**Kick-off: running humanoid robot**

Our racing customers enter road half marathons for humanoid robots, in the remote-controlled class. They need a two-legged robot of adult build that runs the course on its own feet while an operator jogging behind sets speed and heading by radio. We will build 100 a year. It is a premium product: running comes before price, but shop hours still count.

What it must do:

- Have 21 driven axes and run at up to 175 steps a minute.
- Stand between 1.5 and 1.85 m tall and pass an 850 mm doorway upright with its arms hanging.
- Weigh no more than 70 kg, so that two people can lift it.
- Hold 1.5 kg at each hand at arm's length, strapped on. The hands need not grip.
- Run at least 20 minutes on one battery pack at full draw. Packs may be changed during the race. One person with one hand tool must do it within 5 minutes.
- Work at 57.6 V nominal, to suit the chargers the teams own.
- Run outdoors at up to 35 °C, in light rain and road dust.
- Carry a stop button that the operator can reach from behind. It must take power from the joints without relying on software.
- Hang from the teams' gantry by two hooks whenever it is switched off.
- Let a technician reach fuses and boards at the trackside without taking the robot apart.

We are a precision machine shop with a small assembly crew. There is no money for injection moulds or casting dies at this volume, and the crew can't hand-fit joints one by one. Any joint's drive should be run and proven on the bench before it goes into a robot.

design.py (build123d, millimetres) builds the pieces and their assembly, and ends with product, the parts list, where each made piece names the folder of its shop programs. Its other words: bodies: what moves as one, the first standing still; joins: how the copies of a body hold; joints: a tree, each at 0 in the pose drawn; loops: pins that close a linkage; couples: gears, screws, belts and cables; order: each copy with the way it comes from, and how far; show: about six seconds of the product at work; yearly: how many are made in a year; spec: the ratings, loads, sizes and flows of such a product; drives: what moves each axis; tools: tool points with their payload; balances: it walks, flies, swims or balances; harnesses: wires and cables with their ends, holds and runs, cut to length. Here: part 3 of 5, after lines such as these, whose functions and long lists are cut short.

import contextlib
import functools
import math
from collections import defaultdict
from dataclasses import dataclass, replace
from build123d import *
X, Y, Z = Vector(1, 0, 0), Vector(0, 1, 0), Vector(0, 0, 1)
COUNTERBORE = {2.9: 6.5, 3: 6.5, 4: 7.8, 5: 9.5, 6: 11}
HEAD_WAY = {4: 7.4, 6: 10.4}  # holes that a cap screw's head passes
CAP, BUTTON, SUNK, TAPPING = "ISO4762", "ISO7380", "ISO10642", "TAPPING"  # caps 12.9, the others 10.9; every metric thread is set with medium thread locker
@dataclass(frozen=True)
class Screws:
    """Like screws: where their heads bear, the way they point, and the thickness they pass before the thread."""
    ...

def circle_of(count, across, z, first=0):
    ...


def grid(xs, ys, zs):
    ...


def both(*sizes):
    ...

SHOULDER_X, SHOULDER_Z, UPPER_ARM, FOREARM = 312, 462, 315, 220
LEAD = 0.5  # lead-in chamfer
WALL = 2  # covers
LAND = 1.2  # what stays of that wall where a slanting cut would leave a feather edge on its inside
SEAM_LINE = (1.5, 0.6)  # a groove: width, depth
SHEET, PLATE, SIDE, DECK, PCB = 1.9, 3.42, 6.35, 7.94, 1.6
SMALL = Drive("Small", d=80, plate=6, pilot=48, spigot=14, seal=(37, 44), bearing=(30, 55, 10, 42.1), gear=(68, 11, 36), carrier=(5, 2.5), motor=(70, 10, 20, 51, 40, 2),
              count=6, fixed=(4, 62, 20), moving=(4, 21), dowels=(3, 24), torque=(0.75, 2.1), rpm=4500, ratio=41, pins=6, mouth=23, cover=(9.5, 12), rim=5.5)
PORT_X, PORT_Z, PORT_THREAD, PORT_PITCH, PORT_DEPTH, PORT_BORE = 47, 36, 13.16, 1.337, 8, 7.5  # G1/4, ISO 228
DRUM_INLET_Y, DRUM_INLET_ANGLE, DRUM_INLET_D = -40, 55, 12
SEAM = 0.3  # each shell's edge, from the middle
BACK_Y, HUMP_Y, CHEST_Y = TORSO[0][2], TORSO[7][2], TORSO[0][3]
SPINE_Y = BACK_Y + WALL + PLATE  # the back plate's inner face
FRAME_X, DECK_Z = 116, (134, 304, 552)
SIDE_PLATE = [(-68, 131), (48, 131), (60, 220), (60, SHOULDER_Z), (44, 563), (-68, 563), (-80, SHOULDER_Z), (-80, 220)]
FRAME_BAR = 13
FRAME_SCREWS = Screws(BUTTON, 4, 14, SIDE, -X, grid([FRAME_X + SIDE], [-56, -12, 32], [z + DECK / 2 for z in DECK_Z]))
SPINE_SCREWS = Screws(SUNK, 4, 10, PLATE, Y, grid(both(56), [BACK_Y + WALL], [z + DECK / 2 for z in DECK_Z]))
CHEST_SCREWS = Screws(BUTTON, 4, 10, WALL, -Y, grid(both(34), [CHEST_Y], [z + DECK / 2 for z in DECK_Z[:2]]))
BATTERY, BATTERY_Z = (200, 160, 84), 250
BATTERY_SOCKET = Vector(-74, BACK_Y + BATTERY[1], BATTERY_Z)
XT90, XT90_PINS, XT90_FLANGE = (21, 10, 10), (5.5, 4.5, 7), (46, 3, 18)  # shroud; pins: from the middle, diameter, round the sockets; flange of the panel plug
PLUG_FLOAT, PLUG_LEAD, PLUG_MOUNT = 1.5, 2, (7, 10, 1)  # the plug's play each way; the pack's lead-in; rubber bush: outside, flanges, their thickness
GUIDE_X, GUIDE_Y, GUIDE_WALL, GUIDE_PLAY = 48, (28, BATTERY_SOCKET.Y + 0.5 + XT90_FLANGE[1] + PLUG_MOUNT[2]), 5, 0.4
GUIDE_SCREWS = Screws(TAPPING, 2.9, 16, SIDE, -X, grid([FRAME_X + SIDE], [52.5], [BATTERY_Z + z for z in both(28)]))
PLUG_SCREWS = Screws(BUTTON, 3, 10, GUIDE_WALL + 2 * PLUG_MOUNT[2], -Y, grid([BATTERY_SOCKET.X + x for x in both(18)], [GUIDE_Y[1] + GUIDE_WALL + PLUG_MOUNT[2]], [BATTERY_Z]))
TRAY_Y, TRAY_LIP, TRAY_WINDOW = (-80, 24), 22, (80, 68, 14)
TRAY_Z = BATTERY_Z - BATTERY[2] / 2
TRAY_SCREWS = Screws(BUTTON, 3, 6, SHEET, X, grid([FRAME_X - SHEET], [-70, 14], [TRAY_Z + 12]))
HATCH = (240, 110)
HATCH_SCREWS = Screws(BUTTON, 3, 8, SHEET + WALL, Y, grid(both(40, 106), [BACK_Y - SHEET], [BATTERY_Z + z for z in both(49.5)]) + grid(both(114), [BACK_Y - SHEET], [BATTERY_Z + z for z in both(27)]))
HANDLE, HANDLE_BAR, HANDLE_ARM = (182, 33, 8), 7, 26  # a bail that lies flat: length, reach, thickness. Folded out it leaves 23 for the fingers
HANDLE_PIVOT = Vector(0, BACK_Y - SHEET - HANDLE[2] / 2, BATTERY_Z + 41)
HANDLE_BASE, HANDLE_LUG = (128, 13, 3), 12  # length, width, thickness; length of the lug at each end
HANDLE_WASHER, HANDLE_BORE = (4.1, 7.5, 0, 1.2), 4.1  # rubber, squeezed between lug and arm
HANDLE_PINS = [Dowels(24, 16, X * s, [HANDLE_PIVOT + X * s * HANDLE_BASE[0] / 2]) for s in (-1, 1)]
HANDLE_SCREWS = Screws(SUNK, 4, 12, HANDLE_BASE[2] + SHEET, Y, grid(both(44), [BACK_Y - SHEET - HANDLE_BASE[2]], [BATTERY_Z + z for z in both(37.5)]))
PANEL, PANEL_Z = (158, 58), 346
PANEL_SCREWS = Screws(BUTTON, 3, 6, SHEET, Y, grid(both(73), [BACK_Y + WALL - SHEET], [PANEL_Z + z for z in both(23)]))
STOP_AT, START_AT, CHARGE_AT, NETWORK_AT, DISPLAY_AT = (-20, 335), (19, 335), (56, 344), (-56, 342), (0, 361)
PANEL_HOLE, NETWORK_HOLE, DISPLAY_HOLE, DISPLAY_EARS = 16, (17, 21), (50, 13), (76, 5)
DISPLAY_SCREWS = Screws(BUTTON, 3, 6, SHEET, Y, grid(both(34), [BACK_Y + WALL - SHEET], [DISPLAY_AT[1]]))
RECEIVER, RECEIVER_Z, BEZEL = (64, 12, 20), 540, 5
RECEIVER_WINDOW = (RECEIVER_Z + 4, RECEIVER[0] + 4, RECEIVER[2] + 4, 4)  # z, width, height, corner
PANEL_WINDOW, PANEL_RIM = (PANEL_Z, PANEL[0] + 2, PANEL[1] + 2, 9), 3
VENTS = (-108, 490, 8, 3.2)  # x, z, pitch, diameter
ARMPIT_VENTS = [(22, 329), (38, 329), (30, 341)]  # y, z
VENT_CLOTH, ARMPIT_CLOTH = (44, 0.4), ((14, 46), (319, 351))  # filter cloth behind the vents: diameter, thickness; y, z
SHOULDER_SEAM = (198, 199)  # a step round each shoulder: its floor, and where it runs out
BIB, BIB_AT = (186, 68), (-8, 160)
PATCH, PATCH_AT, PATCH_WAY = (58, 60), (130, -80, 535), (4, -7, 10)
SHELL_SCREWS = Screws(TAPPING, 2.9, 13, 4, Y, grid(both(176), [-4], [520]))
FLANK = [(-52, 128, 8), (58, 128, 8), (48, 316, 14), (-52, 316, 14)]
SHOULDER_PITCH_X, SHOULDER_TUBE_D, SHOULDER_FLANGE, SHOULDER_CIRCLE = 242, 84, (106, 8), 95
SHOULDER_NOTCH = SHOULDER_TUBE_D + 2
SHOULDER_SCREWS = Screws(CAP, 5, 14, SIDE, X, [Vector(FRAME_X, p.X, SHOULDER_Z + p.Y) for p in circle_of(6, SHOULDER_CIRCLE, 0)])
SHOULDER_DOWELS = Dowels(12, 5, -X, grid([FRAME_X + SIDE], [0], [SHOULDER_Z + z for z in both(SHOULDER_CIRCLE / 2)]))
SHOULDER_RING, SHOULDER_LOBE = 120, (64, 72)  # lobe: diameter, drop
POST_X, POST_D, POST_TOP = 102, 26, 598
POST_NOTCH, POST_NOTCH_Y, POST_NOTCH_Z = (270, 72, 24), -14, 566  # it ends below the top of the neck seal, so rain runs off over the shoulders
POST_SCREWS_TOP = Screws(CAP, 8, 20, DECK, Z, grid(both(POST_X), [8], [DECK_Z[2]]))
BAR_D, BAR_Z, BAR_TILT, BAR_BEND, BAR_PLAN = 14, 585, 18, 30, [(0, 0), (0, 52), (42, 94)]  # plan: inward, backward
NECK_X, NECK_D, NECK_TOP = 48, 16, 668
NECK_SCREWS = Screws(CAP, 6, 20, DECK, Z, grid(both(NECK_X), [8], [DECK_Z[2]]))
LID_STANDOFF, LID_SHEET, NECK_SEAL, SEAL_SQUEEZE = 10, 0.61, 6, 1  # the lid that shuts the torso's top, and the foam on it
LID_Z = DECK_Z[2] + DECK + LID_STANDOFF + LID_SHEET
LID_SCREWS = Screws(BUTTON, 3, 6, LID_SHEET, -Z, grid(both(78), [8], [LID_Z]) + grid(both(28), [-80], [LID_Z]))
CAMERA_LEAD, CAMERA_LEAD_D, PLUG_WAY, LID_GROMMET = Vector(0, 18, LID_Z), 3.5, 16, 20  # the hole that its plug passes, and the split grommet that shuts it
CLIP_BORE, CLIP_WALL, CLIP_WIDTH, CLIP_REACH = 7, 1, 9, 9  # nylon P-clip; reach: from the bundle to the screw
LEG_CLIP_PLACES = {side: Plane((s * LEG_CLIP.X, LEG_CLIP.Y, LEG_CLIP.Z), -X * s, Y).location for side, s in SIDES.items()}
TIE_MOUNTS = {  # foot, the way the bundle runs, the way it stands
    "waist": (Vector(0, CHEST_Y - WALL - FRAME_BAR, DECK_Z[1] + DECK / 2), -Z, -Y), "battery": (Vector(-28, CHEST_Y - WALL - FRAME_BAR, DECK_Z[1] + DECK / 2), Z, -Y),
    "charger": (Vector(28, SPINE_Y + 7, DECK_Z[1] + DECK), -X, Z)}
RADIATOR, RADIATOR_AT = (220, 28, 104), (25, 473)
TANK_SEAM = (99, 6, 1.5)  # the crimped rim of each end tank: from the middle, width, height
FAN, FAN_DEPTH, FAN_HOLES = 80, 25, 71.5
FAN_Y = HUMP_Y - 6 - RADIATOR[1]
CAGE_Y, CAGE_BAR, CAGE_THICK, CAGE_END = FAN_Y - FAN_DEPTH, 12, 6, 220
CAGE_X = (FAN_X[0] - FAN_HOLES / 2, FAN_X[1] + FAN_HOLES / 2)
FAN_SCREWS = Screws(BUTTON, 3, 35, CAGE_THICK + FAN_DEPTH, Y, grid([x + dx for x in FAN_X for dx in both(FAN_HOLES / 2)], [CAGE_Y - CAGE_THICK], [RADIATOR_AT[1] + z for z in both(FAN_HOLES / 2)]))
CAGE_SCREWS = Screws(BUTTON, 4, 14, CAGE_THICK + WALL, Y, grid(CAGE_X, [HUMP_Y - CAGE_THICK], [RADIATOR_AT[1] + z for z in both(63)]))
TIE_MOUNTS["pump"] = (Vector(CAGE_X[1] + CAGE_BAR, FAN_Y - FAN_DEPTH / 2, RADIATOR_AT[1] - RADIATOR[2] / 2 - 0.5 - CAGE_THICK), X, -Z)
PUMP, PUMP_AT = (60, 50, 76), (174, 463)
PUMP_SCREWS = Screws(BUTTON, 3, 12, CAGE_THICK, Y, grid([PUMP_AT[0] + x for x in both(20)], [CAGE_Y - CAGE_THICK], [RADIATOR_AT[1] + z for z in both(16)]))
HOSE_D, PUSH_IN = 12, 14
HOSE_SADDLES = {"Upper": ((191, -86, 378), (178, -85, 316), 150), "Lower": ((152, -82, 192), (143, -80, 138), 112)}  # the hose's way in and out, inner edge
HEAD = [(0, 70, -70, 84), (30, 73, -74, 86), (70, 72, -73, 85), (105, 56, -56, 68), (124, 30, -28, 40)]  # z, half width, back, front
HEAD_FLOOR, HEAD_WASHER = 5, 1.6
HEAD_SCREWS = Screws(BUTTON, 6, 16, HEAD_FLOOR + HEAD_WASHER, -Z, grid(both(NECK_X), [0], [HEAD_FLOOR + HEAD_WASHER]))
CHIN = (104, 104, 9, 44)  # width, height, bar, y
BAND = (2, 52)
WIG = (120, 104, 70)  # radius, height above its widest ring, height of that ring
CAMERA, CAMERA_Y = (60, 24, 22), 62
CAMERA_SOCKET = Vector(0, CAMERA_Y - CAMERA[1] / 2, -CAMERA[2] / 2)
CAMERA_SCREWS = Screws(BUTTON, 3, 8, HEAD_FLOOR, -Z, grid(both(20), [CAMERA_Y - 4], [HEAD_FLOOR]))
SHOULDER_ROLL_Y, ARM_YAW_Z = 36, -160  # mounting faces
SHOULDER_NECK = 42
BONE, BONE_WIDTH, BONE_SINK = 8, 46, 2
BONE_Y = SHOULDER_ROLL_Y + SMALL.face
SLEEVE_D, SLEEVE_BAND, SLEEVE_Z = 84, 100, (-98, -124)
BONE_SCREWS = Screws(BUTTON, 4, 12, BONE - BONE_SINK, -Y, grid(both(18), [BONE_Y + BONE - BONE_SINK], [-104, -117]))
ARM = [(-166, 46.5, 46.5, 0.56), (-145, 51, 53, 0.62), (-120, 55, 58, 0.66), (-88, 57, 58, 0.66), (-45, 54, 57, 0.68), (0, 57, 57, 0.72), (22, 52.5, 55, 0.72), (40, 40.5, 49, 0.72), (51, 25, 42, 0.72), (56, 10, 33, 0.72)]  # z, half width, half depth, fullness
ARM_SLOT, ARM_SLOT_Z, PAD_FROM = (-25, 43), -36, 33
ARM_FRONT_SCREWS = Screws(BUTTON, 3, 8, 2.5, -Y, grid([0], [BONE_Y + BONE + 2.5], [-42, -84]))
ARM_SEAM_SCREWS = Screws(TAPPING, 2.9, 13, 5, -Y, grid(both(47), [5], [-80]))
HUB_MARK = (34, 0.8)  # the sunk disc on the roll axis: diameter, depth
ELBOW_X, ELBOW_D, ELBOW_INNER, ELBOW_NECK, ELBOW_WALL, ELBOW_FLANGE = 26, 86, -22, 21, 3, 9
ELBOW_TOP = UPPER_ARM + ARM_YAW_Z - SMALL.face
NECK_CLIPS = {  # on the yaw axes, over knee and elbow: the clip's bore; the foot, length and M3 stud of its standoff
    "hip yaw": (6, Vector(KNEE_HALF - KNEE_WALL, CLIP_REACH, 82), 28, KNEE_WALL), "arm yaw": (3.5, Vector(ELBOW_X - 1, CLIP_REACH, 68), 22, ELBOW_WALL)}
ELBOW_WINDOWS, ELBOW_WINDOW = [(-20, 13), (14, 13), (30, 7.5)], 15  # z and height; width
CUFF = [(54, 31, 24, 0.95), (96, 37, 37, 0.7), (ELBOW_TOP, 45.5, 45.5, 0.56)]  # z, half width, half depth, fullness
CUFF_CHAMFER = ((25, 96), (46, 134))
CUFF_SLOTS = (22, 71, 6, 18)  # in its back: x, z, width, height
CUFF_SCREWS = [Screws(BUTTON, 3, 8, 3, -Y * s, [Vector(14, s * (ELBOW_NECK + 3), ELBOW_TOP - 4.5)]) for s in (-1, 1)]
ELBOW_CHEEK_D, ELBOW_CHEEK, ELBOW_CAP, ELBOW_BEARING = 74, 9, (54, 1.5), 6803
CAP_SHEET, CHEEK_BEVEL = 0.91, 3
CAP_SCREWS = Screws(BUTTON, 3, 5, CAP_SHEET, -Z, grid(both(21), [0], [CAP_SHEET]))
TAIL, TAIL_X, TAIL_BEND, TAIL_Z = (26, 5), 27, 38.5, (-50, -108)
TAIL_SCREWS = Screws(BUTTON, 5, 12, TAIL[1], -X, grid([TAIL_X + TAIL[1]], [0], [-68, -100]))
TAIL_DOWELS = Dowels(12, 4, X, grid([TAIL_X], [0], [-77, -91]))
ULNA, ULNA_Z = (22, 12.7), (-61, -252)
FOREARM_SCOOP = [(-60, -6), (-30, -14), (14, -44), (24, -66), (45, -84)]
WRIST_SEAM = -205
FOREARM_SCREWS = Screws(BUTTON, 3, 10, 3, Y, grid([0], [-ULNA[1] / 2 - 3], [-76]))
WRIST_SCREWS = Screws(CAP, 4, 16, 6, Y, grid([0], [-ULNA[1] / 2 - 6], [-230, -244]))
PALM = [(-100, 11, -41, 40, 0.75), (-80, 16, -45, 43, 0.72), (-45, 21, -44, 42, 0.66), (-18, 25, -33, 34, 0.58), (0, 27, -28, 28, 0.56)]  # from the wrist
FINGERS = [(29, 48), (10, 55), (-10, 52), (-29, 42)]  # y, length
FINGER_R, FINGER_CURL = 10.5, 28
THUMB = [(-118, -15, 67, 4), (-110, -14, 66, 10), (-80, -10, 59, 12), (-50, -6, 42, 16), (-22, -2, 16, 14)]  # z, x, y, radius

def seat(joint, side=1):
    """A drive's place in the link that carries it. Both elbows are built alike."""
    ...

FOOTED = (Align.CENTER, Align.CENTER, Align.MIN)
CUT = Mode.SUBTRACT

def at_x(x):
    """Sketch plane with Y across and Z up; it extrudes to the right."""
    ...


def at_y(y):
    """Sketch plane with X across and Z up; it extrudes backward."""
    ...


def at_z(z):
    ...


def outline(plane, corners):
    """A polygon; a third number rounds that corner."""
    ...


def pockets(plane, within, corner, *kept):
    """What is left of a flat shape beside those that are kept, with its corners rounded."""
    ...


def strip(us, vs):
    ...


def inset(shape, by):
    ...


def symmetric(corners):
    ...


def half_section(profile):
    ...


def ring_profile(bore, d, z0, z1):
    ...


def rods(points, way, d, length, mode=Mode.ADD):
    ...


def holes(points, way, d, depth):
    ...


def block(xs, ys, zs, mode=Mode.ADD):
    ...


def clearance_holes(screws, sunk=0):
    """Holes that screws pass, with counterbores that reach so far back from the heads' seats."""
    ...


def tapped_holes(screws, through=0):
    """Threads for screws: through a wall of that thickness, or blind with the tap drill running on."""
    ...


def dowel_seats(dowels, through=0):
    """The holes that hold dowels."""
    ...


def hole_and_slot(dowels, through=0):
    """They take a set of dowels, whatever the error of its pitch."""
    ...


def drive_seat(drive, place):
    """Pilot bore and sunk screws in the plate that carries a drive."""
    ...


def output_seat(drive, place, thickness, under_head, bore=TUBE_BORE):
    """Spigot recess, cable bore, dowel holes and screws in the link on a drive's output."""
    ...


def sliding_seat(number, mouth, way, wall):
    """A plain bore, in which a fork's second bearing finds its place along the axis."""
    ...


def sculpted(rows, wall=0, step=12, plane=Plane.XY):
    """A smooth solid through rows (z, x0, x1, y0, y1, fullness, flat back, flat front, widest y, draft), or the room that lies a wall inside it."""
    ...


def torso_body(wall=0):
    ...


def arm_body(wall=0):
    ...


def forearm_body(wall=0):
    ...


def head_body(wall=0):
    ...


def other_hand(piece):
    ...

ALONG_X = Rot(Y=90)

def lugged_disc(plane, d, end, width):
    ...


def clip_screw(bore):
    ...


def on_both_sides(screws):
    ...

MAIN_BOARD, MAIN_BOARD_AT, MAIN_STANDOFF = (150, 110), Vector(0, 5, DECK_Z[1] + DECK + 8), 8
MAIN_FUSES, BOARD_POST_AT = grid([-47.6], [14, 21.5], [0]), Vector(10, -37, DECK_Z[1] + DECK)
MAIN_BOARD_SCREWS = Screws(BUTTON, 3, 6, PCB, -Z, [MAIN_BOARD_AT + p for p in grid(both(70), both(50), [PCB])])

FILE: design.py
def make_side_plate():
    """Its bars take the arm's moment to the decks: 150 MPa at the shoulder's peak torque."""
    plan, wide = outline(Plane.XY, SIDE_PLATE), both(FRAME_X)
    rails = [strip(wide, (z - FRAME_BAR / 2, z + FRAME_BAR / 2)) for z in (TRAY_SCREWS.points[0].Z, DECK_Z[1] + DECK / 2)]
    with BuildPart() as plate:
        extrude(at_x(FRAME_X) * plan, SIDE, X)
        extrude(pockets(at_x(FRAME_X), inset(plan, FRAME_BAR + 2), 10, *rails, strip(wide, [SHOULDER_Z + z for z in both(SHOULDER_FLANGE[0] / 2)])), SIDE, X, mode=CUT)
        holes([Vector(FRAME_X, 0, SHOULDER_Z)], X, SMALL.d, SIDE)
        clearance_holes(FRAME_SCREWS)
        clearance_holes(SHOULDER_SCREWS)
        clearance_holes(GUIDE_SCREWS)
        tapped_holes(TRAY_SCREWS, SIDE)
        hole_and_slot(SHOULDER_DOWELS, SIDE)
    return plate.part


COMPUTER, COMPUTER_Z = (110, 42, 100), 470
COMPUTER_PORTS = grid([-36, -12, 12, 36], [SPINE_Y + COMPUTER[1]], [COMPUTER_Z - 36])  # RJ45, 12 V barrel, two USB-A
RECEIVER_LEAD = Vector(20, BACK_Y + WALL, RECEIVER_Z)
COMPUTER_SCREWS = Screws(BUTTON, 4, 10, PLATE, Y, grid(both(37.5), [BACK_Y + WALL], [COMPUTER_Z + z for z in both(37.5)]))  # VESA 75


def make_spine_plate():
    bottom, top = DECK_Z[0] - 3, DECK_Z[2] + DECK + 2
    with BuildPart() as plate:
        extrude(outline(at_y(SPINE_Y), symmetric([(76, bottom, 8), (120, 196, 8), (120, 306, 8), (110, 330, 8), (110, 542, 8), (70, top, 8)])), PLATE)
        with BuildSketch(at_y(SPINE_Y)):
            for z, width, height, corner in ((BATTERY_Z, BATTERY[0] + 3, BATTERY[2] + 3, 4), (PANEL_Z, PANEL[0] - 19, PANEL[1] - 8, 6), (170, 136, 42, 12), (391, 190, 22, 8), (COMPUTER_Z, 58, 100, 12)):
                with Locations((0, z)):
                    RectangleRounded(width, height, corner)
            with Locations(*[(x, COMPUTER_Z + 3) for x in both(73)]):
                RectangleRounded(48, 104, 12)
        extrude(amount=PLATE, mode=CUT)
        clearance_holes(SPINE_SCREWS)
        clearance_holes(COMPUTER_SCREWS)
        holes([RECEIVER_LEAD], Y, 11, PLATE)
        for screws in (HATCH_SCREWS, PANEL_SCREWS, *map(clip_screw(CLIP_BORE).moved, LEG_CLIP_PLACES.values()), replace(CAGE_SCREWS, grip=CAGE_THICK + BACK_Y - HUMP_Y + WALL)):
            tapped_holes(screws, PLATE)
    return plate.part


def make_battery_tray():
    bottom, top = TRAY_Z - SHEET, TRAY_Z + TRAY_LIP
    with BuildPart() as tray:
        extrude(outline(at_y(TRAY_Y[1]), symmetric([(FRAME_X, bottom, 2 + SHEET), (FRAME_X, top)])), TRAY_Y[1] - TRAY_Y[0])
        extrude(outline(at_y(TRAY_Y[1]), symmetric([(FRAME_X - SHEET, TRAY_Z, 2), (FRAME_X - SHEET, top)])), TRAY_Y[1] - TRAY_Y[0], mode=CUT)
        with BuildSketch(at_z(bottom)):
            with Locations(*[(x, sum(TRAY_Y) / 2) for x in both(TRAY_WINDOW[0] / 2 + 6)]):
                RectangleRounded(*TRAY_WINDOW)
        extrude(amount=SHEET, mode=CUT)
        for screws in on_both_sides(TRAY_SCREWS):
            clearance_holes(screws)
    return tray.part


BATTERY_PINS = [BATTERY_SOCKET + X * x for x in both(XT90_PINS[0])]


def make_battery():
    with BuildPart() as battery:
        with BuildSketch(at_y(BACK_Y)):
            with Locations((0, BATTERY_Z)):
                RectangleRounded(BATTERY[0], BATTERY[2], 5)
        extrude(amount=-BATTERY[1])
        tapped_holes(HANDLE_SCREWS, 9)
        with Locations(BATTERY_SOCKET):
            Box(XT90[0] + 0.2, 2 * XT90[1], XT90[2] + 0.2, mode=CUT)
        chamfer(battery.faces().sort_by(Axis.Y)[-1].inner_wires()[0].edges(), PLUG_LEAD)
        rods([p - Y * PLUG_LEAD for p in BATTERY_PINS], -Y, XT90_PINS[2], XT90[1] - PLUG_LEAD)
        holes(BATTERY_PINS, -Y, XT90_PINS[1], XT90[1])
    return battery.part


def make_battery_plug():
    """XT90 for panel mounting. It floats on two rubber bushes, and the pack's lead-in centres it as the pack slides home."""
    (x, face, z), wall = BATTERY_SOCKET, GUIDE_Y[1] - PLUG_MOUNT[2]
    mouth = wall - XT90_FLANGE[1] - XT90[1]
    with BuildPart() as plug:
        for (width, _, height), span in ((XT90, (mouth, GUIDE_Y[1] + GUIDE_WALL)), (XT90_FLANGE, (wall - XT90_FLANGE[1], wall))):
            block([x + dx for dx in both(width / 2)], span, [z + dz for dz in both(height / 2)])
        holes(BATTERY_PINS, -Y, XT90_PINS[2] + 0.2, face - mouth)
        rods(BATTERY_PINS, -Y, XT90_PINS[1], face - mouth)
        tapped_holes(PLUG_SCREWS, XT90_FLANGE[1])
    return plug.part


def make_plug_mount():
    d, flange, lip = PLUG_MOUNT
    with BuildPart() as mount:
        revolve(half_section(ring_profile(PLUG_SCREWS.d, flange, 0, PLUG_SCREWS.grip)), Axis.Z)
        revolve(half_section(ring_profile(d, flange, lip, lip + GUIDE_WALL)), Axis.Z, mode=CUT)
    return mount.part


def make_battery_guide():
    """Leads a front corner of the pack onto the plug, and holds it against the jolts of running."""
    (mouth, floor), side, half = GUIDE_Y, BATTERY[0] / 2 + GUIDE_PLAY, BATTERY[2] / 2 + GUIDE_PLAY
    with BuildPart() as guide:
        block((GUIDE_X, side + GUIDE_WALL), (mouth, floor + GUIDE_WALL), [BATTERY_Z + z for z in both(half + GUIDE_WALL)])
        block((0, side), (mouth, floor), [BATTERY_Z + z for z in both(half)], CUT)
        chamfer(guide.edges().group_by(Axis.Y)[0].filter_by(lambda e: abs(e.center().Z - BATTERY_Z) < half + 0.1 and e.center().X < side + 0.1), 3)
        for p in GUIDE_SCREWS.points:
            block((side, FRAME_X), [p.Y + y for y in both(7.5)], [p.Z + z for z in both(5)])
        holes(GUIDE_SCREWS.points, -X, 2.3, GUIDE_SCREWS.length + 2)
        with Locations((-BATTERY_SOCKET.X, floor, BATTERY_Z)):
            Box(XT90[0] + 2 * PLUG_FLOAT, 3 * GUIDE_WALL, XT90[2] + 2 * PLUG_FLOAT, mode=CUT)
        holes(on_both_sides(PLUG_SCREWS)[1].points, -Y, PLUG_MOUNT[0], PLUG_SCREWS.grip)
    return guide.part


def make_hatch():
    with BuildPart() as hatch:
        with BuildSketch(at_y(BACK_Y)):
            with Locations((0, BATTERY_Z)):
                RectangleRounded(*HATCH, 8)
        extrude(amount=SHEET)
        clearance_holes(HATCH_SCREWS)
        clearance_holes(HANDLE_SCREWS)
    return hatch.part


def make_handle_base():
    (length, width, thickness), face, edge = HANDLE_BASE, BACK_Y - SHEET, HANDLE_PIVOT.Z + HANDLE[2] / 2
    with BuildPart() as base:
        block(both(length / 2), (face, face - HANDLE[2]), (edge - width, edge))
        block(both(length / 2 - HANDLE_LUG), (face - thickness, face - HANDLE[2]), (edge - width, edge), CUT)
        for pins in HANDLE_PINS:
            dowel_seats(pins)
        clearance_holes(HANDLE_SCREWS)
    return base.part


def make_battery_handle():
    """Its arms roll on their round heels, and stand on their square ends when it is folded out."""
    (length, reach, thickness), face = HANDLE, BACK_Y - SHEET
    heel = HANDLE_PIVOT.Z + thickness / 2
    tip, inner = heel - reach, length / 2 - HANDLE_ARM
    with BuildPart() as handle:
        extrude(outline(at_y(face), symmetric([(length / 2, tip, 3.5), (length / 2, heel), (inner, heel), (inner, tip + HANDLE_BAR, 3.5)])), thickness, -Y)
        fillet(handle.edges().filter_by(Axis.X).group_by(Axis.Z)[-1].group_by(Axis.Y)[-1], thickness / 2)
        holes([HANDLE_PIVOT - X * length / 2], X, HANDLE_BORE, length)
    return handle.part


def make_main_board():
    with BuildPart() as board:
        with BuildSketch():
            Rectangle(*MAIN_BOARD)
        extrude(amount=PCB)
        holes([p - MAIN_BOARD_AT for p in MAIN_BOARD_SCREWS.points], -Z, 3.2, PCB)
        holes(MAIN_FUSES, Z, 2.4, PCB)  # the main fuse holders' pegs
    return board.part


def make_standoff(d, flats, length, stud):
    with BuildPart() as standoff:
        with BuildSketch():
            RegularPolygon(flats / 2, 6, major_radius=False)
        extrude(amount=length)
        rods([Vector()], -Z, d, stud)
        holes([Z * length], -Z, d, 2 * d)
    return standoff.part


def make_computer():
    width, depth, height = COMPUTER
    with BuildPart() as computer:
        with BuildSketch(at_y(SPINE_Y)):
            with Locations((0, COMPUTER_Z)):
                RectangleRounded(width, height, 6)
        extrude(amount=-depth)
        with Locations((0, SPINE_Y + depth, COMPUTER_Z + 14)):
            with GridLocations(9, 0, 10, 1):
                Box(5, 16, height - 28, mode=CUT)
        for port, (across, high, deep) in zip(COMPUTER_PORTS, ((11.9, 6.8, 13), (5.6, 5.6, 9.5), (12.5, 5.1, 12), (12.5, 5.1, 12))):
            with Locations(port):
                Box(across, 2 * deep, high, mode=CUT)
        tapped_holes(COMPUTER_SCREWS, 8)
    return computer.part


def make_receiver():
    with BuildPart() as receiver:
        with BuildSketch(at_y(BACK_Y + WALL)):
            with Locations((0, RECEIVER_Z)):
                RectangleRounded(RECEIVER[0], RECEIVER[2], 2)
        extrude(amount=RECEIVER[1])
        block((-26, -12), (HUMP_Y, BACK_Y - 4), (RECEIVER_Z - 6, RECEIVER_Z + 6), CUT)
    return receiver.part


def shoulder_tube_profile():
    root, tip = FRAME_X + SIDE, SHOULDER_PITCH_X + SMALL.plate
    return [(SHOULDER_FLANGE[0], root, LEAD), (SHOULDER_FLANGE[0], root + SHOULDER_FLANGE[1], LEAD), (SHOULDER_TUBE_D, root + SHOULDER_FLANGE[1], 1), (SHOULDER_TUBE_D, tip, LEAD),
            (SMALL.pilot, tip), (SMALL.pilot, SHOULDER_PITCH_X, LEAD), (SMALL.room, SHOULDER_PITCH_X), (SMALL.room, root, LEAD)]


def make_shoulder_tube():
    down = Pos(0, 0, -SHOULDER_Z)
    with BuildPart() as tube:
        revolve(ALONG_X * half_section(shoulder_tube_profile()), Axis.X)
        with BuildSketch(at_z(-SMALL.mouth)):  # window for the plugs
            with Locations((SHOULDER_PITCH_X + SMALL.rear_z, 0)):
                RectangleRounded(40, SMALL.notch - 4, 7)
        extrude(amount=-SMALL.d / 2, mode=CUT)
        drive_seat(SMALL, down * seat("shoulder pitch"))
        tapped_holes(SHOULDER_SCREWS.moved(down), SHOULDER_FLANGE[1])
        dowel_seats(SHOULDER_DOWELS.moved(down), SHOULDER_FLANGE[1])
    return tube.part


# ---------------------------------------------------------------- torso skin
def shoulder_section():
    return torso_body().split(at_x(SHOULDER_SEAM[1]), Keep.TOP).faces().sort_by(Axis.X)[0]


@functools.cache
def shoulder_seam():
    floor, edge = SHOULDER_SEAM
    with BuildPart() as seam:
        block((floor, edge + 1), both(HUMP_Y - WALL), (0, NECK_TOP))
        extrude(Pos(floor - edge - 1, 0, 0) * shoulder_section(), edge - floor + 3, X, mode=CUT)
    return seam.part


@functools.cache
def torso_skin():
    """Both shells as one, with the openings that lie on their seam."""
    with BuildPart() as skin:
        add(torso_body())
        add(torso_body(WALL), mode=CUT)
        holes([Vector(-SHOULDER_X, 0, SHOULDER_Z)], X, SHOULDER_NOTCH, 2 * SHOULDER_X)
        add([shoulder_seam(), other_hand(shoulder_seam())], mode=CUT)
        with BuildSketch(at_z(POST_NOTCH_Z)):
            with Locations((0, POST_NOTCH_Y)):
                RectangleRounded(*POST_NOTCH)
        extrude(amount=NECK_TOP - POST_NOTCH_Z, mode=CUT)
    return skin.part


def vent_points():
    x, z, pitch, _ = VENTS
    return [Vector(x + p.X, HUMP_Y - 1, z + p.Y) for p in [Vector(), *circle_of(6, 2 * pitch, 0, 30), *circle_of(12, 4 * pitch, 0)]]


COOLING_INLET = Vector(40, HUMP_Y - 1, 414)


def make_back_shell():
    with BuildPart() as shell:
        add(torso_skin())
        block(both(SHOULDER_X), (-SEAM, SHOULDER_X), (0, 2 * SHOULDER_Z), CUT)
        with BuildSketch(at_y(SPINE_Y)):
            for z, width, height, corner in ((BATTERY_Z, BATTERY[0] + 3, BATTERY[2] + 3, 4), PANEL_WINDOW, RECEIVER_WINDOW):
                with Locations((0, z)):
                    RectangleRounded(width, height, corner)
        extrude(amount=40, mode=CUT)
        clearance_holes(HATCH_SCREWS)
        clearance_holes(CAGE_SCREWS)
        holes(vent_points(), Y, VENTS[3], 6)
        holes([COOLING_INLET], Y, DRUM_INLET_D, 6)
        holes(SHELL_SCREWS.points, -Y, COUNTERBORE[2.9], -HUMP_Y)
    return shell.part


def make_chest_shell():
    with BuildPart() as shell:
        add(torso_skin())
        block(both(SHOULDER_X), (-SHOULDER_X, SEAM), (0, 2 * SHOULDER_Z), CUT)
        clearance_holes(CHEST_SCREWS)
        holes([Vector(-SHOULDER_X, y, z) for y, z in ARMPIT_VENTS], X, VENTS[3], 2 * SHOULDER_X)
    return shell.part


def neck_outline(z, more):
    """The shells' inside where their slope presses on the seal's edge, and the notch for the posts, larger by so much."""
    level = LID_Z + NECK_SEAL - SEAL_SQUEEZE
    inside = torso_body(WALL).split(at_z(level), Keep.TOP).faces().sort_by(Axis.Z)[0]
    with BuildSketch(at_z(z)) as sketch:
        add(Pos(0, 0, -level) * inside)
        with Locations((0, POST_NOTCH_Y)):
            RectangleRounded(POST_NOTCH[0] + 2 * more, POST_NOTCH[1] + 2 * more, POST_NOTCH[2] + more)
        for screws, d in ((POST_SCREWS_TOP, POST_D), (NECK_SCREWS, NECK_D)):
            with Locations(*[(p.X, p.Y) for p in screws.points]):
                Circle(d / 2 - more, mode=CUT)
    return sketch.sketch


def make_neck_lid():
    with BuildPart() as lid:
        extrude(neck_outline(LID_Z, -SEAL_SQUEEZE), LID_SHEET, -Z)
        clearance_holes(LID_SCREWS)
        holes([CAMERA_LEAD], -Z, PLUG_WAY, LID_SHEET)
    return lid.part


def make_neck_seal():
    """Closed-cell foam. It closes on both shells and round the four posts."""
    with BuildPart() as seal:
        extrude(neck_outline(LID_Z, SEAL_SQUEEZE / 2), NECK_SEAL, Z)
        holes(LID_SCREWS.points, Z, COUNTERBORE[LID_SCREWS.d], NECK_SEAL)
        holes([CAMERA_LEAD], Z, LID_GROMMET, NECK_SEAL)
    return seal.part


def make_lid_grommet():
    with BuildPart() as grommet:
        revolve(half_section(ring_profile(CAMERA_LEAD_D, LID_GROMMET, -LID_SHEET - 1.5, 2)), Axis.Z)
        revolve(half_section(ring_profile(PLUG_WAY, LID_GROMMET, -LID_SHEET, 0)), Axis.Z, mode=CUT)
    return grommet.part


TAPE, FOAM_TAPE = 0.1, 0.2  # bond lines under the fittings and under the panels that are stuck to the shells


def shell_half(whole, s):
    """What lies on the chest (1) or back (-1) side of the seam, and comes off with that shell."""
    with BuildPart() as half:
        add(whole)
        block(both(SHOULDER_X), (s * SEAM, -s * SHOULDER_X), (0, 2 * SHOULDER_Z), CUT)
    return half.part


@functools.cache
def flank_panel():
    with BuildPart() as flank:
        extrude(outline(at_x(FRAME_X), FLANK), FRAME_X)
        add(torso_body(-2), mode=Mode.INTERSECT)
        add(torso_body(-FOAM_TAPE), mode=CUT)
    return flank.part


def make_right_flank(s):
    return shell_half(flank_panel(), s)


def make_left_flank(s):
    return other_hand(make_right_flank(s))


@functools.cache
def shoulder_ring():
    tip, (lobe, drop), root = SHOULDER_PITCH_X + 0.5, SHOULDER_LOBE, 180
    with BuildPart() as ring:
        with BuildSketch(at_x(root)):
            with Locations((0, SHOULDER_Z)):
                Circle(SHOULDER_RING / 2)
            with Locations((0, SHOULDER_Z - drop)):
                Circle(lobe / 2)
        extrude(amount=tip - root)
        extrude(outline(Plane.XZ, [(tip, SHOULDER_Z - 55), (tip - 18, SHOULDER_Z - drop - lobe / 2 - 1), (tip + 1, SHOULDER_Z - drop - lobe / 2 - 1), (tip + 1, SHOULDER_Z - 55)]), SHOULDER_RING, both=True, mode=CUT)
        add(torso_body(-FOAM_TAPE), mode=CUT)
        holes([Vector(root, 0, SHOULDER_Z)], X, SHOULDER_RING - 2 * WALL, tip - root - 6)
        holes([Vector(root, 0, SHOULDER_Z - drop)], X, lobe - 2 * WALL, tip - root - 20)
        holes([Vector(root, 0, SHOULDER_Z)], X, SHOULDER_TUBE_D + 1.5, tip - root)
    return ring.part


def make_right_shoulder_ring(s):
    return shell_half(shoulder_ring(), s)


def make_left_shoulder_ring(s):
    return other_hand(make_right_shoulder_ring(s))


@functools.cache
def make_right_hose_saddle(level):
    top, bottom, inner = HOSE_SADDLES[level]
    top, bottom = Vector(top), Vector(bottom)
    way = (bottom - top).normalized()
    with BuildPart() as saddle:
        extrude(outline(at_y(-56), [(inner + top.X - bottom.X, top.Z, 4), (inner, bottom.Z, 4), (SHOULDER_X, bottom.Z), (SHOULDER_X, top.Z)]), 80)
        add(torso_body(-2), mode=Mode.INTERSECT)
        rods([top + way * 3], way, HOSE_D + 8, (bottom - top).length - 6)
        add(torso_body(-TAPE), mode=CUT)
        holes([top - way * 10], way, HOSE_D, (bottom - top).length + 20)
    return saddle.part


def make_left_hose_saddle(level):
    return other_hand(make_right_hose_saddle(level))


def make_shoulder_patch():
    with BuildPart() as patch:
        with BuildSketch(Plane(PATCH_AT, Y.cross(Vector(PATCH_WAY)), PATCH_WAY)):
            RectangleRounded(*PATCH, 4)
        extrude(amount=60)
        add(torso_body(-2), mode=Mode.INTERSECT)
        add(torso_body(-FOAM_TAPE), mode=CUT)
    return patch.part


def make_panel_bezel():
    z, width, height, corner = PANEL_WINDOW
    with BuildPart() as bezel:
        with BuildSketch(at_y(BACK_Y - FOAM_TAPE)):
            with Locations((0, z)):
                RectangleRounded(width + 2 * PANEL_RIM, height + 2 * PANEL_RIM, corner + PANEL_RIM)
                RectangleRounded(width, height, corner, mode=CUT)
        extrude(amount=WALL)
    return bezel.part


def make_receiver_bezel():
    z, width, height, corner = RECEIVER_WINDOW
    with BuildPart() as bezel:
        with BuildSketch(at_y(BACK_Y)):
            with Locations((0, z)):
                RectangleRounded(width + 2 * BEZEL, height + 2 * BEZEL, corner + BEZEL)
                RectangleRounded(width, height, corner, mode=CUT)
        extrude(amount=30)
        add(torso_body(-2), mode=Mode.INTERSECT)
        add(torso_body(-FOAM_TAPE), mode=CUT)
    return bezel.part


@functools.cache
def make_right_shell_boss(s):
    """Bonded into the chest (1) or back (-1) shell; a screw draws the pair together."""
    screw = SHELL_SCREWS.points[1]
    with BuildPart() as boss:
        with Locations(Plane((screw.X, 0, screw.Z), z_dir=Y * s)):
            Cone(6, 13, -HUMP_Y, align=FOOTED)
        add(torso_body(WALL + TAPE), mode=Mode.INTERSECT)
        if s > 0:
            holes([Vector(screw.X, 0, screw.Z)], Y, 2.3, 12)
        else:
            clearance_holes(SHELL_SCREWS, -HUMP_Y)
    return boss.part


def make_left_shell_boss(s):
    return other_hand(make_right_shell_boss(s))


def make_back_vent_cloth():
    """Filter cloth, stuck to the inside of the back shell."""
    d, thickness = VENT_CLOTH
    with BuildPart() as cloth:
        rods([Vector(VENTS[0], BACK_Y, VENTS[1])], -Y, d, 2 * (BACK_Y - HUMP_Y))
        add(torso_body(WALL + TAPE), mode=Mode.INTERSECT)
        add(torso_body(WALL + TAPE + thickness), mode=CUT)
    return cloth.part


def make_right_vent_cloth():
    """The same, behind the chest shell's vents under the arm."""
    with BuildPart() as cloth:
        block((FRAME_X + SIDE, SHOULDER_X), *ARMPIT_CLOTH)
        add(torso_body(WALL + TAPE), mode=Mode.INTERSECT)
        add(torso_body(WALL + TAPE + VENT_CLOTH[1]), mode=CUT)
    return cloth.part


def make_left_vent_cloth():
    return other_hand(make_right_vent_cloth())


def make_bib():
    with BuildPart() as bib:
        with BuildSketch(at_y(BACK_Y)):
            with Locations(BIB_AT):
                RectangleRounded(*BIB, 2)
        extrude(amount=0.5)
    return bib.part


# ---------------------------------------------------------------- switch panel
def make_switch_panel():
    with BuildPart() as panel:
        with BuildSketch(at_y(BACK_Y + WALL)):
            with Locations((0, PANEL_Z)):
                RectangleRounded(*PANEL, 8)
            with Locations(STOP_AT, START_AT, CHARGE_AT):
                Circle(PANEL_HOLE / 2 + 0.1, mode=CUT)
            for place, (width, height) in ((NETWORK_AT, NETWORK_HOLE), (DISPLAY_AT, DISPLAY_HOLE)):
                with Locations(place):
                    Rectangle(width + 0.3, height + 0.3, mode=CUT)
        extrude(amount=SHEET)
        clearance_holes(PANEL_SCREWS)
        clearance_holes(DISPLAY_SCREWS)
    return panel.part


PANEL_DEPTH = 24  # of the switches behind the panel's face


def make_panel_fitting(head, height, neck):
    """A button or socket for a 16 mm hole, with its M16 x 1 barrel toward -z."""
    with BuildPart() as fitting:
        revolve(half_section([(0, -PANEL_DEPTH), (PANEL_HOLE - 2, -PANEL_DEPTH), (PANEL_HOLE - 2, -10), (PANEL_HOLE, -10), (PANEL_HOLE, 0), (PANEL_HOLE + 4, 0), (PANEL_HOLE + 4, 1.5),
                              (neck, 1.5), (neck, height / 2), (head, height / 2), (head, height, height / 5), (0, height)]), Axis.Z)
    return fitting.part


def make_snap_in(hole, depth, window):
    """A rectangular panel unit with a bezel and two barbs."""
    width, height = hole
    with BuildPart() as unit:
        block(both(width / 2), both(height / 2), (-depth, 0))
        block(both(width / 2 + 2), both(height / 2 + 2), (0, 1.5))
        extrude(outline(at_y(3), symmetric([(width / 2, -SHEET - 4), (width / 2 + 0.6, -SHEET - 0.05)])), 6)
        block(both(width / 2 - 2), both(height / 2 - 2), (1.5 - window, 2), CUT)
    return unit.part


def make_display():
    """Its glass lies in the panel's window, its ears behind the panel."""
    inner, heights = BACK_Y + WALL, [DISPLAY_AT[1] + z for z in both(DISPLAY_HOLE[1] / 2)]
    with BuildPart() as display:
        block(both(DISPLAY_HOLE[0] / 2), (inner - SHEET, inner - SHEET + PANEL_DEPTH / 2), heights)
        block(both(DISPLAY_EARS[0] / 2), (inner, inner + DISPLAY_EARS[1]), heights)
        tapped_holes(DISPLAY_SCREWS, DISPLAY_EARS[1])
    return display.part


# ---------------------------------------------------------------- cooling
RADIATOR_PORT = Vector(RADIATOR_AT[0] - RADIATOR[0] / 2, FAN_Y + RADIATOR[1] / 2, RADIATOR_AT[1])


def make_radiator():
    (length, depth, height), (x, z) = RADIATOR, RADIATOR_AT
    with BuildPart() as radiator:
        with BuildSketch(at_y(FAN_Y + depth)):
            with Locations((x, z)):
                RectangleRounded(length, height, 8)
                with GridLocations(0, 8, 1, 8):  # air passes between the flat tubes
                    Rectangle(2 * FAN, 5, mode=CUT)
        extrude(amount=depth)
        with Locations(*[(x + dx, FAN_Y + depth / 2, z) for dx in both(TANK_SEAM[0])]):
            Box(TANK_SEAM[1], depth + 2 * TANK_SEAM[2], height + 2 * TANK_SEAM[2])
        rods([RADIATOR_PORT], -X, HOSE_D + 4, 16)
        spigot = PUMP_AT[0] - PUMP[0] / 2 - x - length / 2 + PUSH_IN  # plugs into the pump
        rods([RADIATOR_PORT + X * length], X, HOSE_D, spigot)
        holes([RADIATOR_PORT - X * 16], X, PORT_BORE, 36)
        holes([RADIATOR_PORT + X * (length - 20)], X, PORT_BORE, 20 + spigot)
        tapped_holes(FAN_SCREWS, 8)
    return radiator.part


def make_fan():
    with BuildPart() as fan:
        with BuildSketch():
            RectangleRounded(FAN - 0.2, FAN - 0.2, 4)
            Circle(FAN / 2 - 2, mode=CUT)
            Circle(16)
            with GridLocations(FAN_HOLES, FAN_HOLES, 2, 2):
                Circle(2.2, mode=CUT)
        extrude(amount=FAN_DEPTH)
        with Locations((0, 0, FAN_DEPTH / 2)):
            with PolarLocations(26, 7):
                Box(24.4, 20, 1.2, rotation=(40, 0, 0))
    return fan.part


def make_pump():
    (width, depth, height), (x, z) = PUMP, PUMP_AT
    with BuildPart() as pump:
        with BuildSketch(at_y(CAGE_Y + depth)):
            with Locations((x, z)):
                RectangleRounded(width, height, 4)
        extrude(amount=depth)
        inlet = Vector(x - width / 2, RADIATOR_PORT.Y, RADIATOR_PORT.Z)
        rods([inlet + X * width], X, HOSE_D + 4, 10)
        rods([Vector(x, CAGE_Y + depth / 2, z + height / 2)], Z, 20, 14)  # filler cap
        holes([inlet], X, PORT_BORE, width + 10)
        holes([inlet], X, HOSE_D, PUSH_IN + 0.5)
        tapped_holes(PUMP_SCREWS, 8)
    return pump.part


def make_fan_cage():
    (x, z), half, face = RADIATOR_AT, RADIATOR[2] / 2 + 0.5, (CAGE_Y, CAGE_Y - CAGE_THICK)
    with BuildPart() as cage:
        for bar_x in CAGE_X:
            across = [bar_x + dx for dx in both(CAGE_BAR / 2)]
            block(across, face, [z + dz for dz in both(half)])
            for s in (-1, 1):
                block(across, (face[1], HUMP_Y), (z + s * half, z + s * (half + CAGE_THICK)))
                block(across, (HUMP_Y - CAGE_THICK, HUMP_Y), (z + s * half, z + s * (half + 14.5)))
        block([x + dx for dx in both(CAGE_BAR / 2 + 2)], face, [z + dz for dz in both(half)])
        block(CAGE_X, face, [z + dz for dz in both(CAGE_BAR / 2 - 1)])
        for rail_z in {p.Z for p in PUMP_SCREWS.points}:
            block((CAGE_X[1], CAGE_END), face, [rail_z + dz for dz in both(CAGE_BAR / 2)])
        tie = TIE_MOUNTS["pump"][0]  # its shelf lies beside the driver's way to the foot
        block((CAGE_X[1], tie.X + CAGE_BAR / 2), [tie.Y + dy for dy in both(CAGE_BAR / 2)], (tie.Z, tie.Z + CAGE_THICK))
        block((CAGE_END - CAGE_BAR, CAGE_END), face, [z + dz for dz in both(16)])
        for screws in (FAN_SCREWS, CAGE_SCREWS, PUMP_SCREWS):
            clearance_holes(screws)
    return cage.part


# ---------------------------------------------------------------- collar, neck and head
BAR_PLANE = Plane((0, POST_SCREWS_TOP.points[0].Y - 9.5, BAR_Z), X, Z.rotate(Axis.X, -BAR_TILT))
EYE_THREAD = 13


def post_profile(d, top):
    bottom = DECK_Z[2] + DECK
    return [(0, bottom), (d, bottom, LEAD), (d, top, LEAD), (0, top)]


def make_lifting_post():
    foot = POST_SCREWS_TOP.points[1]
    with BuildPart() as post:
        revolve(half_section(post_profile(POST_D, POST_TOP)), Axis.Z)
        tapped_holes(POST_SCREWS_TOP.moved(Pos(-foot.X, -foot.Y, 0)))
        tapped_holes(Screws(CAP, 8, EYE_THREAD, 0, -Z, [Z * POST_TOP]))
        holes([BAR_PLANE.origin - Y * foot.Y], -BAR_PLANE.y_dir, BAR_D + 0.5, POST_D)
        with Locations(Plane(BAR_PLANE.origin - Y * foot.Y, z_dir=BAR_PLANE.y_dir)):  # the drill's point
            Cone((BAR_D + 0.5) / 2, 0, 0.3 * (BAR_D + 0.5), align=FOOTED, mode=CUT)
    return post.part


def bar_corners():
    return symmetric([(POST_X - inward, -backward) for inward, backward in BAR_PLAN])


def make_collar_bar():
    with BuildPart() as bar:
        with BuildLine(BAR_PLANE) as path:
            FilletPolyline(*bar_corners(), radius=BAR_BEND)
        with BuildSketch(Plane(BAR_PLANE.origin + X * POST_X, z_dir=-BAR_PLANE.y_dir)):
            Circle(BAR_D / 2)
        sweep(path=path.line)
    return bar.part


def make_eye_bolt():
    """DIN 580 M8."""
    with BuildPart() as bolt:
        revolve(half_section([(0, -EYE_THREAD), (8, -EYE_THREAD), (8, 0), (20, 0), (20, 3), (12, 7), (0, 7)]), Axis.Z)
        with Locations((0, 0, 18)):
            Torus(14, 4, rotation=(90, 0, 0))
    return bolt.part

def make_neck_post():
    foot = NECK_SCREWS.points[1]
    with BuildPart() as post:
        revolve(half_section(post_profile(NECK_D, NECK_TOP)), Axis.Z)
        tapped_holes(NECK_SCREWS.moved(Pos(-foot.X, -foot.Y, 0)))
        tapped_holes(HEAD_SCREWS.moved(Pos(-NECK_X, 0, NECK_TOP)))
    return post.part


def make_head():
    """A hollow skull, open under the wig, with the hoop of the face below it."""
    width, height, bar, y = CHIN
    with BuildPart() as head:
        add(head_body())
        add(head_body(WALL).split(at_z(HEAD_FLOOR), Keep.TOP), mode=CUT)
        extrude(head_body(LAND).faces().sort_by(Axis.Z)[-1], 2 * WALL, -Z, mode=CUT)
        with BuildSketch(at_y(y)):
            Ellipse(width / 2, height / 2 - 1)
            Ellipse(width / 2 - bar, height / 2 - bar - 1, mode=CUT)
            with Locations((0, 1)):
                Rectangle(width, height, align=(Align.CENTER, Align.MIN), mode=CUT)
        extrude(amount=2 * bar)
        clearance_holes(HEAD_SCREWS)
        clearance_holes(CAMERA_SCREWS)
        holes([p + Z * 20 for p in HEAD_SCREWS.points + CAMERA_SCREWS.points], Z, 13, HEAD[-1][0])  # for the driver
    return head.part


def make_camera():
    width, depth, height = CAMERA
    with BuildPart() as camera:
        with BuildSketch(at_y(CAMERA_Y + depth / 2)):
            with Locations((0, -height / 2)):
                RectangleRounded(width, height, 5)
        extrude(amount=depth)
        holes(grid([-18, 0, 18], [CAMERA_Y + depth / 2], [-height / 2]), -Y, 9, 1)
        with Locations(CAMERA_SOCKET):  # USB-C
            Box(9, 2 * 6.5, 3.2, mode=CUT)
        tapped_holes(CAMERA_SCREWS, 5)
    return camera.part


def make_headband():
    with BuildPart() as band:
        block(both(100), both(100), BAND)
        add(head_body(-3), mode=Mode.INTERSECT)
        add(head_body(-TAPE / 2), mode=CUT)
    return band.part


def make_wig():
    """A cap of hair, with locks that sweep round and down."""
    radius, height, level = WIG
    core, middle = radius - 16, (HEAD[2][2] + HEAD[2][3]) / 2
    with BuildPart() as wig:
        add(sculpted([(z, -r, r, middle - r, middle + r, 0.56) for z, r in ((BAND[1] + 1, core - 14), (level + 10, core), (level + 52, core - 10), (level + height - 20, core - 40), (level + height - 8, 20))]))
        for ring, (count, rise) in enumerate(((17, 8), (15, 28), (12, 48), (7, 68))):
            for k in range(count):
                around = 360 * (k + ring / 2) / count
                out = X.rotate(Axis.Y, -rise).rotate(Axis.Z, around)
                root = Vector(out.X * (core - 2), middle + out.Y * (core - 2), level + 10 + out.Z * (height - 22))
                sweep_way = out * 0.55 + Y.rotate(Axis.Z, around) * (0.9 if k % 3 else -0.6) - Z * 0.25
                with Locations(Plane(root - sweep_way * 8, z_dir=sweep_way)):
                    Cone(12, 1.5, 42 + 4 * (k % 3), align=FOOTED)
        add(head_body(-TAPE / 2), mode=CUT)
    return wig.part


# ---------------------------------------------------------------- arms
def make_shoulder_bracket():
    """Turns the corner from the pitch drive's output to the roll drive's mounting face."""
    inner, front = SHOULDER_PITCH_X + SMALL.face - SHOULDER_X, SHOULDER_ROLL_Y + SMALL.plate
    thickness = 9
    with BuildPart() as bracket:
        extrude(lugged_disc(at_y(front), SMALL.d, inner, SHOULDER_NECK), SMALL.plate)
        with BuildSketch(at_x(inner)):
            Circle(SHOULDER_NECK / 2)
            Rectangle(front, SHOULDER_NECK, align=(Align.MIN, Align.CENTER))
        extrude(amount=thickness)
        block((inner, -SMALL.d / 2 - 1), (SHOULDER_NECK / 2, front), both(SHOULDER_NECK / 2))
        drive_seat(SMALL, seat("shoulder roll"))
        output_seat(SMALL, Pos(-SHOULDER_X, 0, -SHOULDER_Z) * seat("shoulder pitch"), thickness, 4)
    return bracket.part


def make_arm_bone():
    with BuildPart() as bone:
        with BuildSketch(at_y(BONE_Y + BONE)):
            add(outline(Plane.XY, symmetric([(BONE_WIDTH / 2, SLEEVE_Z[1] + 1, 4), (BONE_WIDTH / 2, 0)])))
            Circle(BONE_WIDTH / 2)
            with Locations((0, -63)):
                SlotOverall(28, 20, rotation=90, mode=CUT)
        extrude(amount=BONE)
        output_seat(SMALL, seat("shoulder roll"), BONE, 4)
        clearance_holes(BONE_SCREWS, BONE_SINK)
        tapped_holes(ARM_FRONT_SCREWS, BONE)
    return bone.part


def sleeve_profile():
    bottom, (top, band) = ARM_YAW_Z - SMALL.plate, SLEEVE_Z
    return [(SLEEVE_D, bottom, LEAD), (SLEEVE_D, band), (SLEEVE_BAND, band), (SLEEVE_BAND, top), (SMALL.room, top, LEAD), (SMALL.room, ARM_YAW_Z), (SMALL.pilot, ARM_YAW_Z, LEAD), (SMALL.pilot, bottom)]


def make_arm_sleeve():
    with BuildPart() as sleeve:
        revolve(half_section(sleeve_profile()), Axis.Z)
        with BuildSketch(at_z(SLEEVE_Z[1])) as spare:  # only the bone's pad is left of the band
            Circle(SLEEVE_BAND)
            Circle(SLEEVE_D / 2, mode=CUT)
            Rectangle(BONE_WIDTH, BONE_Y, align=(Align.CENTER, Align.MIN), mode=CUT)
            fillet(spare.vertices().filter_by(lambda v: 1 < v.Y < BONE_Y - 1), 7)
        extrude(amount=SLEEVE_Z[0] - SLEEVE_Z[1], mode=CUT)
        block(both(SMALL.notch / 2), (-SLEEVE_BAND, 0), (SLEEVE_Z[0], ARM_YAW_Z - SMALL.board_z - 4), CUT)
        tapped_holes(BONE_SCREWS, 10)
        drive_seat(SMALL, seat("arm yaw"))
    return sleeve.part


@functools.cache
def arm_skin():
    with BuildPart() as skin:
        add(arm_body())
        add(arm_body(WALL), mode=CUT)
    return skin.part


def make_arm_cover(s):
    """The front (1) or rear (-1) half of the upper arm's cover."""
    depth = ARM[5][2]
    with BuildPart() as bosses:
        rods([Vector(p.X, 0, p.Z) for p in ARM_SEAM_SCREWS.points], Y * s, 11, depth)
        if s > 0:
            rods([p - Y * ARM_FRONT_SCREWS.grip for p in ARM_FRONT_SCREWS.points], Y, 11, 10)
        add(arm_body(WALL / 2), mode=Mode.INTERSECT)
    with BuildPart() as mark:
        rods([Vector()], Y * s, HUB_MARK[0], depth + 1)
        add(arm_body(HUB_MARK[1]), mode=CUT)
    with BuildPart() as cover:
        add(arm_skin())
        block(both(100), (s * 0.15, -s * 100), both(200), CUT)
        block(both(100), ARM_SLOT, (ARM_SLOT_Z, 100), CUT)
        add(bosses.part)
        add(mark.part, mode=CUT)
        if s > 0:
            clearance_holes(ARM_FRONT_SCREWS, 10)
            clearance_holes(ARM_SEAM_SCREWS, depth)
        else:
            holes([Vector(p.X, 0, p.Z) for p in ARM_SEAM_SCREWS.points], -Y, 2.3, 10)
    return cover.part


@functools.cache
def make_right_shoulder_pad():
    """Closes the outer side of the slot in the covers."""
    edge, front = Z.rotate(Axis.Y, PAD_FROM) * 100, at_y(ARM_SLOT[1] - 0.3)
    mouth = arm_body(LAND).split(front, Keep.TOP).faces().filter_by(front)[0]
    with BuildPart() as pad:
        extrude(outline(front, [(0, 0), (edge.X, edge.Z), (100, ARM_SLOT_Z + 0.3), (0, ARM_SLOT_Z + 0.3)]), ARM_SLOT[1] - ARM_SLOT[0] - 0.3)
        add(arm_skin(), mode=Mode.INTERSECT)
        extrude(mouth, 2 * WALL, -Y, mode=CUT)
    return pad.part


def make_left_shoulder_pad():
    return other_hand(make_right_shoulder_pad())


def make_elbow_housing():
    yaw = Pos(0, 0, UPPER_ARM) * seat("arm yaw")
    with BuildPart() as housing:
        with BuildSketch(at_x(ELBOW_INNER)) as side:
            Circle(ELBOW_D / 2)
            Rectangle(2 * ELBOW_NECK, ELBOW_TOP, align=(Align.CENTER, Align.MIN))
            fillet(side.vertices().filter_by(lambda v: 1 < v.Y < ELBOW_D / 2), 8.5)
        extrude(amount=ELBOW_X + 2 - ELBOW_INNER)
        rods([X * ELBOW_X], X, ELBOW_D - 4, SMALL.plate)
        with BuildSketch(at_x(ELBOW_INNER)):
            add(outline(Plane.XY, symmetric([(ELBOW_NECK - ELBOW_WALL, 0), (ELBOW_NECK - ELBOW_WALL, ELBOW_TOP - ELBOW_FLANGE, 5.1)])))
        extrude(amount=ELBOW_X - 1 - ELBOW_INNER, mode=CUT)
        holes([X * ELBOW_X], -X, SMALL.room, ELBOW_X - ELBOW_INNER)
        with BuildSketch(at_y(-ELBOW_NECK)):
            for z, height in ELBOW_WINDOWS:
                with Locations((2, z)):
                    RectangleRounded(ELBOW_WINDOW, height, 3.5)
        extrude(amount=ELBOW_D, mode=CUT)
        drive_seat(SMALL, seat("elbow"))
        output_seat(SMALL, yaw, ELBOW_FLANGE, ELBOW_FLANGE)
        holes([Vector(p.X, p.Y, -ELBOW_D / 2) for p in SMALL.moving_screws(0).moved(yaw).points], Z, HEAD_WAY[4], 8)  # the flange's screws ride in on the driver through these
        for screws in CUFF_SCREWS:
            tapped_holes(screws)
        holes([NECK_CLIPS["arm yaw"][1]], X, 3, ELBOW_WALL)
    return housing.part


def make_elbow_cuff():
    (flat, low), (full, high) = CUFF_CHAMFER
    rows = [(z, -w, w, -d, d, fullness) for z, w, d, fullness in CUFF]
    with BuildPart() as hollow:
        extrude(outline(Plane.YZ, symmetric([(flat - WALL - 0.5, low), (full - WALL - 0.5, high), (full, ELBOW_TOP + 1)])), ELBOW_D, both=True)
        add(sculpted(rows, WALL), mode=Mode.INTERSECT)
        holes([CUFF_SCREWS[0].points[0] - Y * ELBOW_D / 2], Y, 11, 2 * ELBOW_D)
    with BuildPart() as cuff:
        add(sculpted(rows))
        extrude(outline(Plane.YZ, symmetric([(flat, 0), (flat, low), (full, high), (full, ELBOW_TOP - 0.2)])), ELBOW_D, both=True, mode=Mode.INTERSECT)
        add(hollow.part, mode=CUT)
        block((ELBOW_INNER - 0.3, ELBOW_X + 2.3), both(ELBOW_NECK + 0.05), (0, ELBOW_TOP), CUT)
        block((-ELBOW_D, 0), both(ELBOW_NECK - 4), (0, low - 20), CUT)  # the cable's way to the elbow drive
        with Locations(*grid(both(CUFF_SLOTS[0]), [-flat], [CUFF_SLOTS[1]])):
            Box(CUFF_SLOTS[2], 2 * WALL, CUFF_SLOTS[3], mode=CUT)
        for screws in CUFF_SCREWS:
            clearance_holes(screws, ELBOW_D / 2)
    return cuff.part


def elbow_cheek_span(s):
    inner = ELBOW_X + SMALL.face if s > 0 else -ELBOW_X - SMALL.rear_z + 0.5
    return inner, inner + ELBOW_CHEEK + (s > 0)


def elbow_cap_place(s):
    return Plane(X * s * (elbow_cheek_span(s)[1] - ELBOW_CAP[1]), Y, X * s).location


def make_elbow_cheek(s):
    """The forearm's fork: the cheek on the drive's output (1), or the one with the bearing (-1)."""
    (inner, outer), (top, bottom) = elbow_cheek_span(s), TAIL_Z
    with BuildPart() as cheek:
        with BuildSketch(at_x(s * TAIL_X)) as side:
            Circle(ELBOW_CHEEK_D / 2)
            add(outline(Plane.XY, symmetric([(TAIL[0] / 2, bottom, 5), (TAIL[0] / 2, 0)])))
            fillet(side.vertices().filter_by(lambda v: top < v.Y < -1), 7)
        extrude(amount=s * (outer - TAIL_X))
        holes([Vector()], X * s, ELBOW_D + 4, inner)
        block((s * (TAIL_X + TAIL[1]), s * outer), both(TAIL[0]), (top - 8, bottom), CUT)
        with BuildSketch(at_x(s * TAIL_BEND)):  # the tail runs under the forearm's shell
            Circle(-bottom)
            Circle(ELBOW_CHEEK_D / 2 - 0.5, mode=CUT)
        extrude(amount=s * ELBOW_CHEEK, mode=CUT)
        chamfer(cheek.faces().sort_by(Axis((0, 0, 0), X * s))[-1].edges(), CHEEK_BEVEL)
        holes([X * s * outer], -X * s, *ELBOW_CAP)
        if s > 0:
            output_seat(SMALL, seat("elbow"), ELBOW_CHEEK, 4)
            hole_and_slot(TAIL_DOWELS, TAIL[1])
        else:
            sliding_seat(ELBOW_BEARING, -X * outer, X, ELBOW_CHEEK)
        clearance_holes(on_both_sides(TAIL_SCREWS)[s < 0])
        tapped_holes(CAP_SCREWS.moved(elbow_cap_place(s)), ELBOW_CHEEK)
    return cheek.part


def make_elbow_cap():
    with BuildPart() as cap:
        Cylinder(ELBOW_CAP[0] / 2 - 0.3, CAP_SHEET, align=FOOTED)
        clearance_holes(CAP_SCREWS)
    return cap.part


def make_forearm_bone():
    (width, thickness), (top, end) = ULNA, ULNA_Z
    with BuildPart() as bone:
        extrude(outline(at_y(thickness / 2), symmetric([(width / 2, end, 4), (width / 2, TAIL_Z[1] - 30, 20), (TAIL_X, TAIL_Z[1]), (TAIL_X, top)])), thickness)
        with BuildSketch(at_y(thickness / 2)):
            with Locations((0, -155)):
                SlotOverall(120, width - 10, rotation=90)
            with Locations((0, -101)):
                SlotOverall(38, width + 6, rotation=90)
        extrude(amount=thickness, mode=CUT)
        for screws in on_both_sides(TAIL_SCREWS):
            tapped_holes(screws)
        for screws in (FOREARM_SCREWS, WRIST_SCREWS):
            tapped_holes(screws, thickness)
        dowel_seats(TAIL_DOWELS)
    return bone.part


def make_forearm_shell():
    with BuildPart() as fittings:
        rods([p + Y * FOREARM_SCREWS.grip for p in FOREARM_SCREWS.points], -Y, 11, ELBOW_D)
        block(both(40), both(40), (-FOREARM + 1, -FOREARM + 5))
        add(forearm_body(WALL / 2), mode=Mode.INTERSECT)
    with BuildPart() as seam:
        block(both(40), both(40), (WRIST_SEAM, WRIST_SEAM + SEAM_LINE[0]))
        add(forearm_body(SEAM_LINE[1]), mode=CUT)
    with BuildPart() as shell:
        add(forearm_body())
        add(forearm_body(WALL), mode=CUT)
        add(seam.part, mode=CUT)
        with BuildSketch(Plane.YZ):
            Polygon(*FOREARM_SCOOP, (FOREARM_SCOOP[-1][0], 10), (FOREARM_SCOOP[0][0], 10), align=None)
            Circle(ELBOW_CHEEK_D / 2 + 1)
        extrude(amount=ELBOW_D, both=True, mode=CUT)
        holes([X * -35.5], X, ELBOW_D + 2, 69)
        add(fittings.part)
        block(both(ULNA[0] / 2 + 0.3), both(ULNA[1] / 2 + 0.3), (-FOREARM, -FOREARM + 6), CUT)
        clearance_holes(FOREARM_SCREWS, ELBOW_D)
    return shell.part


@functools.cache
def make_right_hand():
    """A fixed, relaxed hand, about the middle of its wrist."""
    knuckle = PALM[0][0]
    rows = [(z, -w, w, back, front, full) for z, w, back, front, full in PALM]
    with BuildPart() as hollow:
        add(sculpted(rows, 3).split(at_z(knuckle + 22), Keep.TOP))
        block(both(ULNA[0] / 2 + 3), (-60, ULNA[1] / 2 + 4), (ULNA_Z[1] + FOREARM - 2, 1), CUT)
    with BuildPart() as hand:
        add(sculpted(rows))
        for y, length in FINGERS:
            joints = [(1, 0.35), (0.92, 0.8), (0.5, 0.9), (0, 0.92), (-0.25, 0.9)]  # along the finger, thickness
            add(sculpted([(knuckle - t * length, x - r * FINGER_R, x + r * FINGER_R, y - r * FINGER_R * 0.96, y + r * FINGER_R * 0.96, 0.6) for t, r in joints for x in [-FINGER_CURL * max(t, 0) ** 2]]))
        add(sculpted([(z, x - r, x + r, y - r, y + r, 0.56) for z, x, y, r in THUMB]))
        add(hollow.part, mode=CUT)
        block(both(ULNA[0] / 2 + 0.2), (-ULNA[1] / 2, ULNA[1] / 2 + 0.3), (ULNA_Z[1] + FOREARM - 30, 1), CUT)
        clearance_holes(WRIST_SCREWS.moved(Pos(0, 0, FOREARM)), 40)
    return hand.part


def make_left_hand():
    return other_hand(make_right_hand())
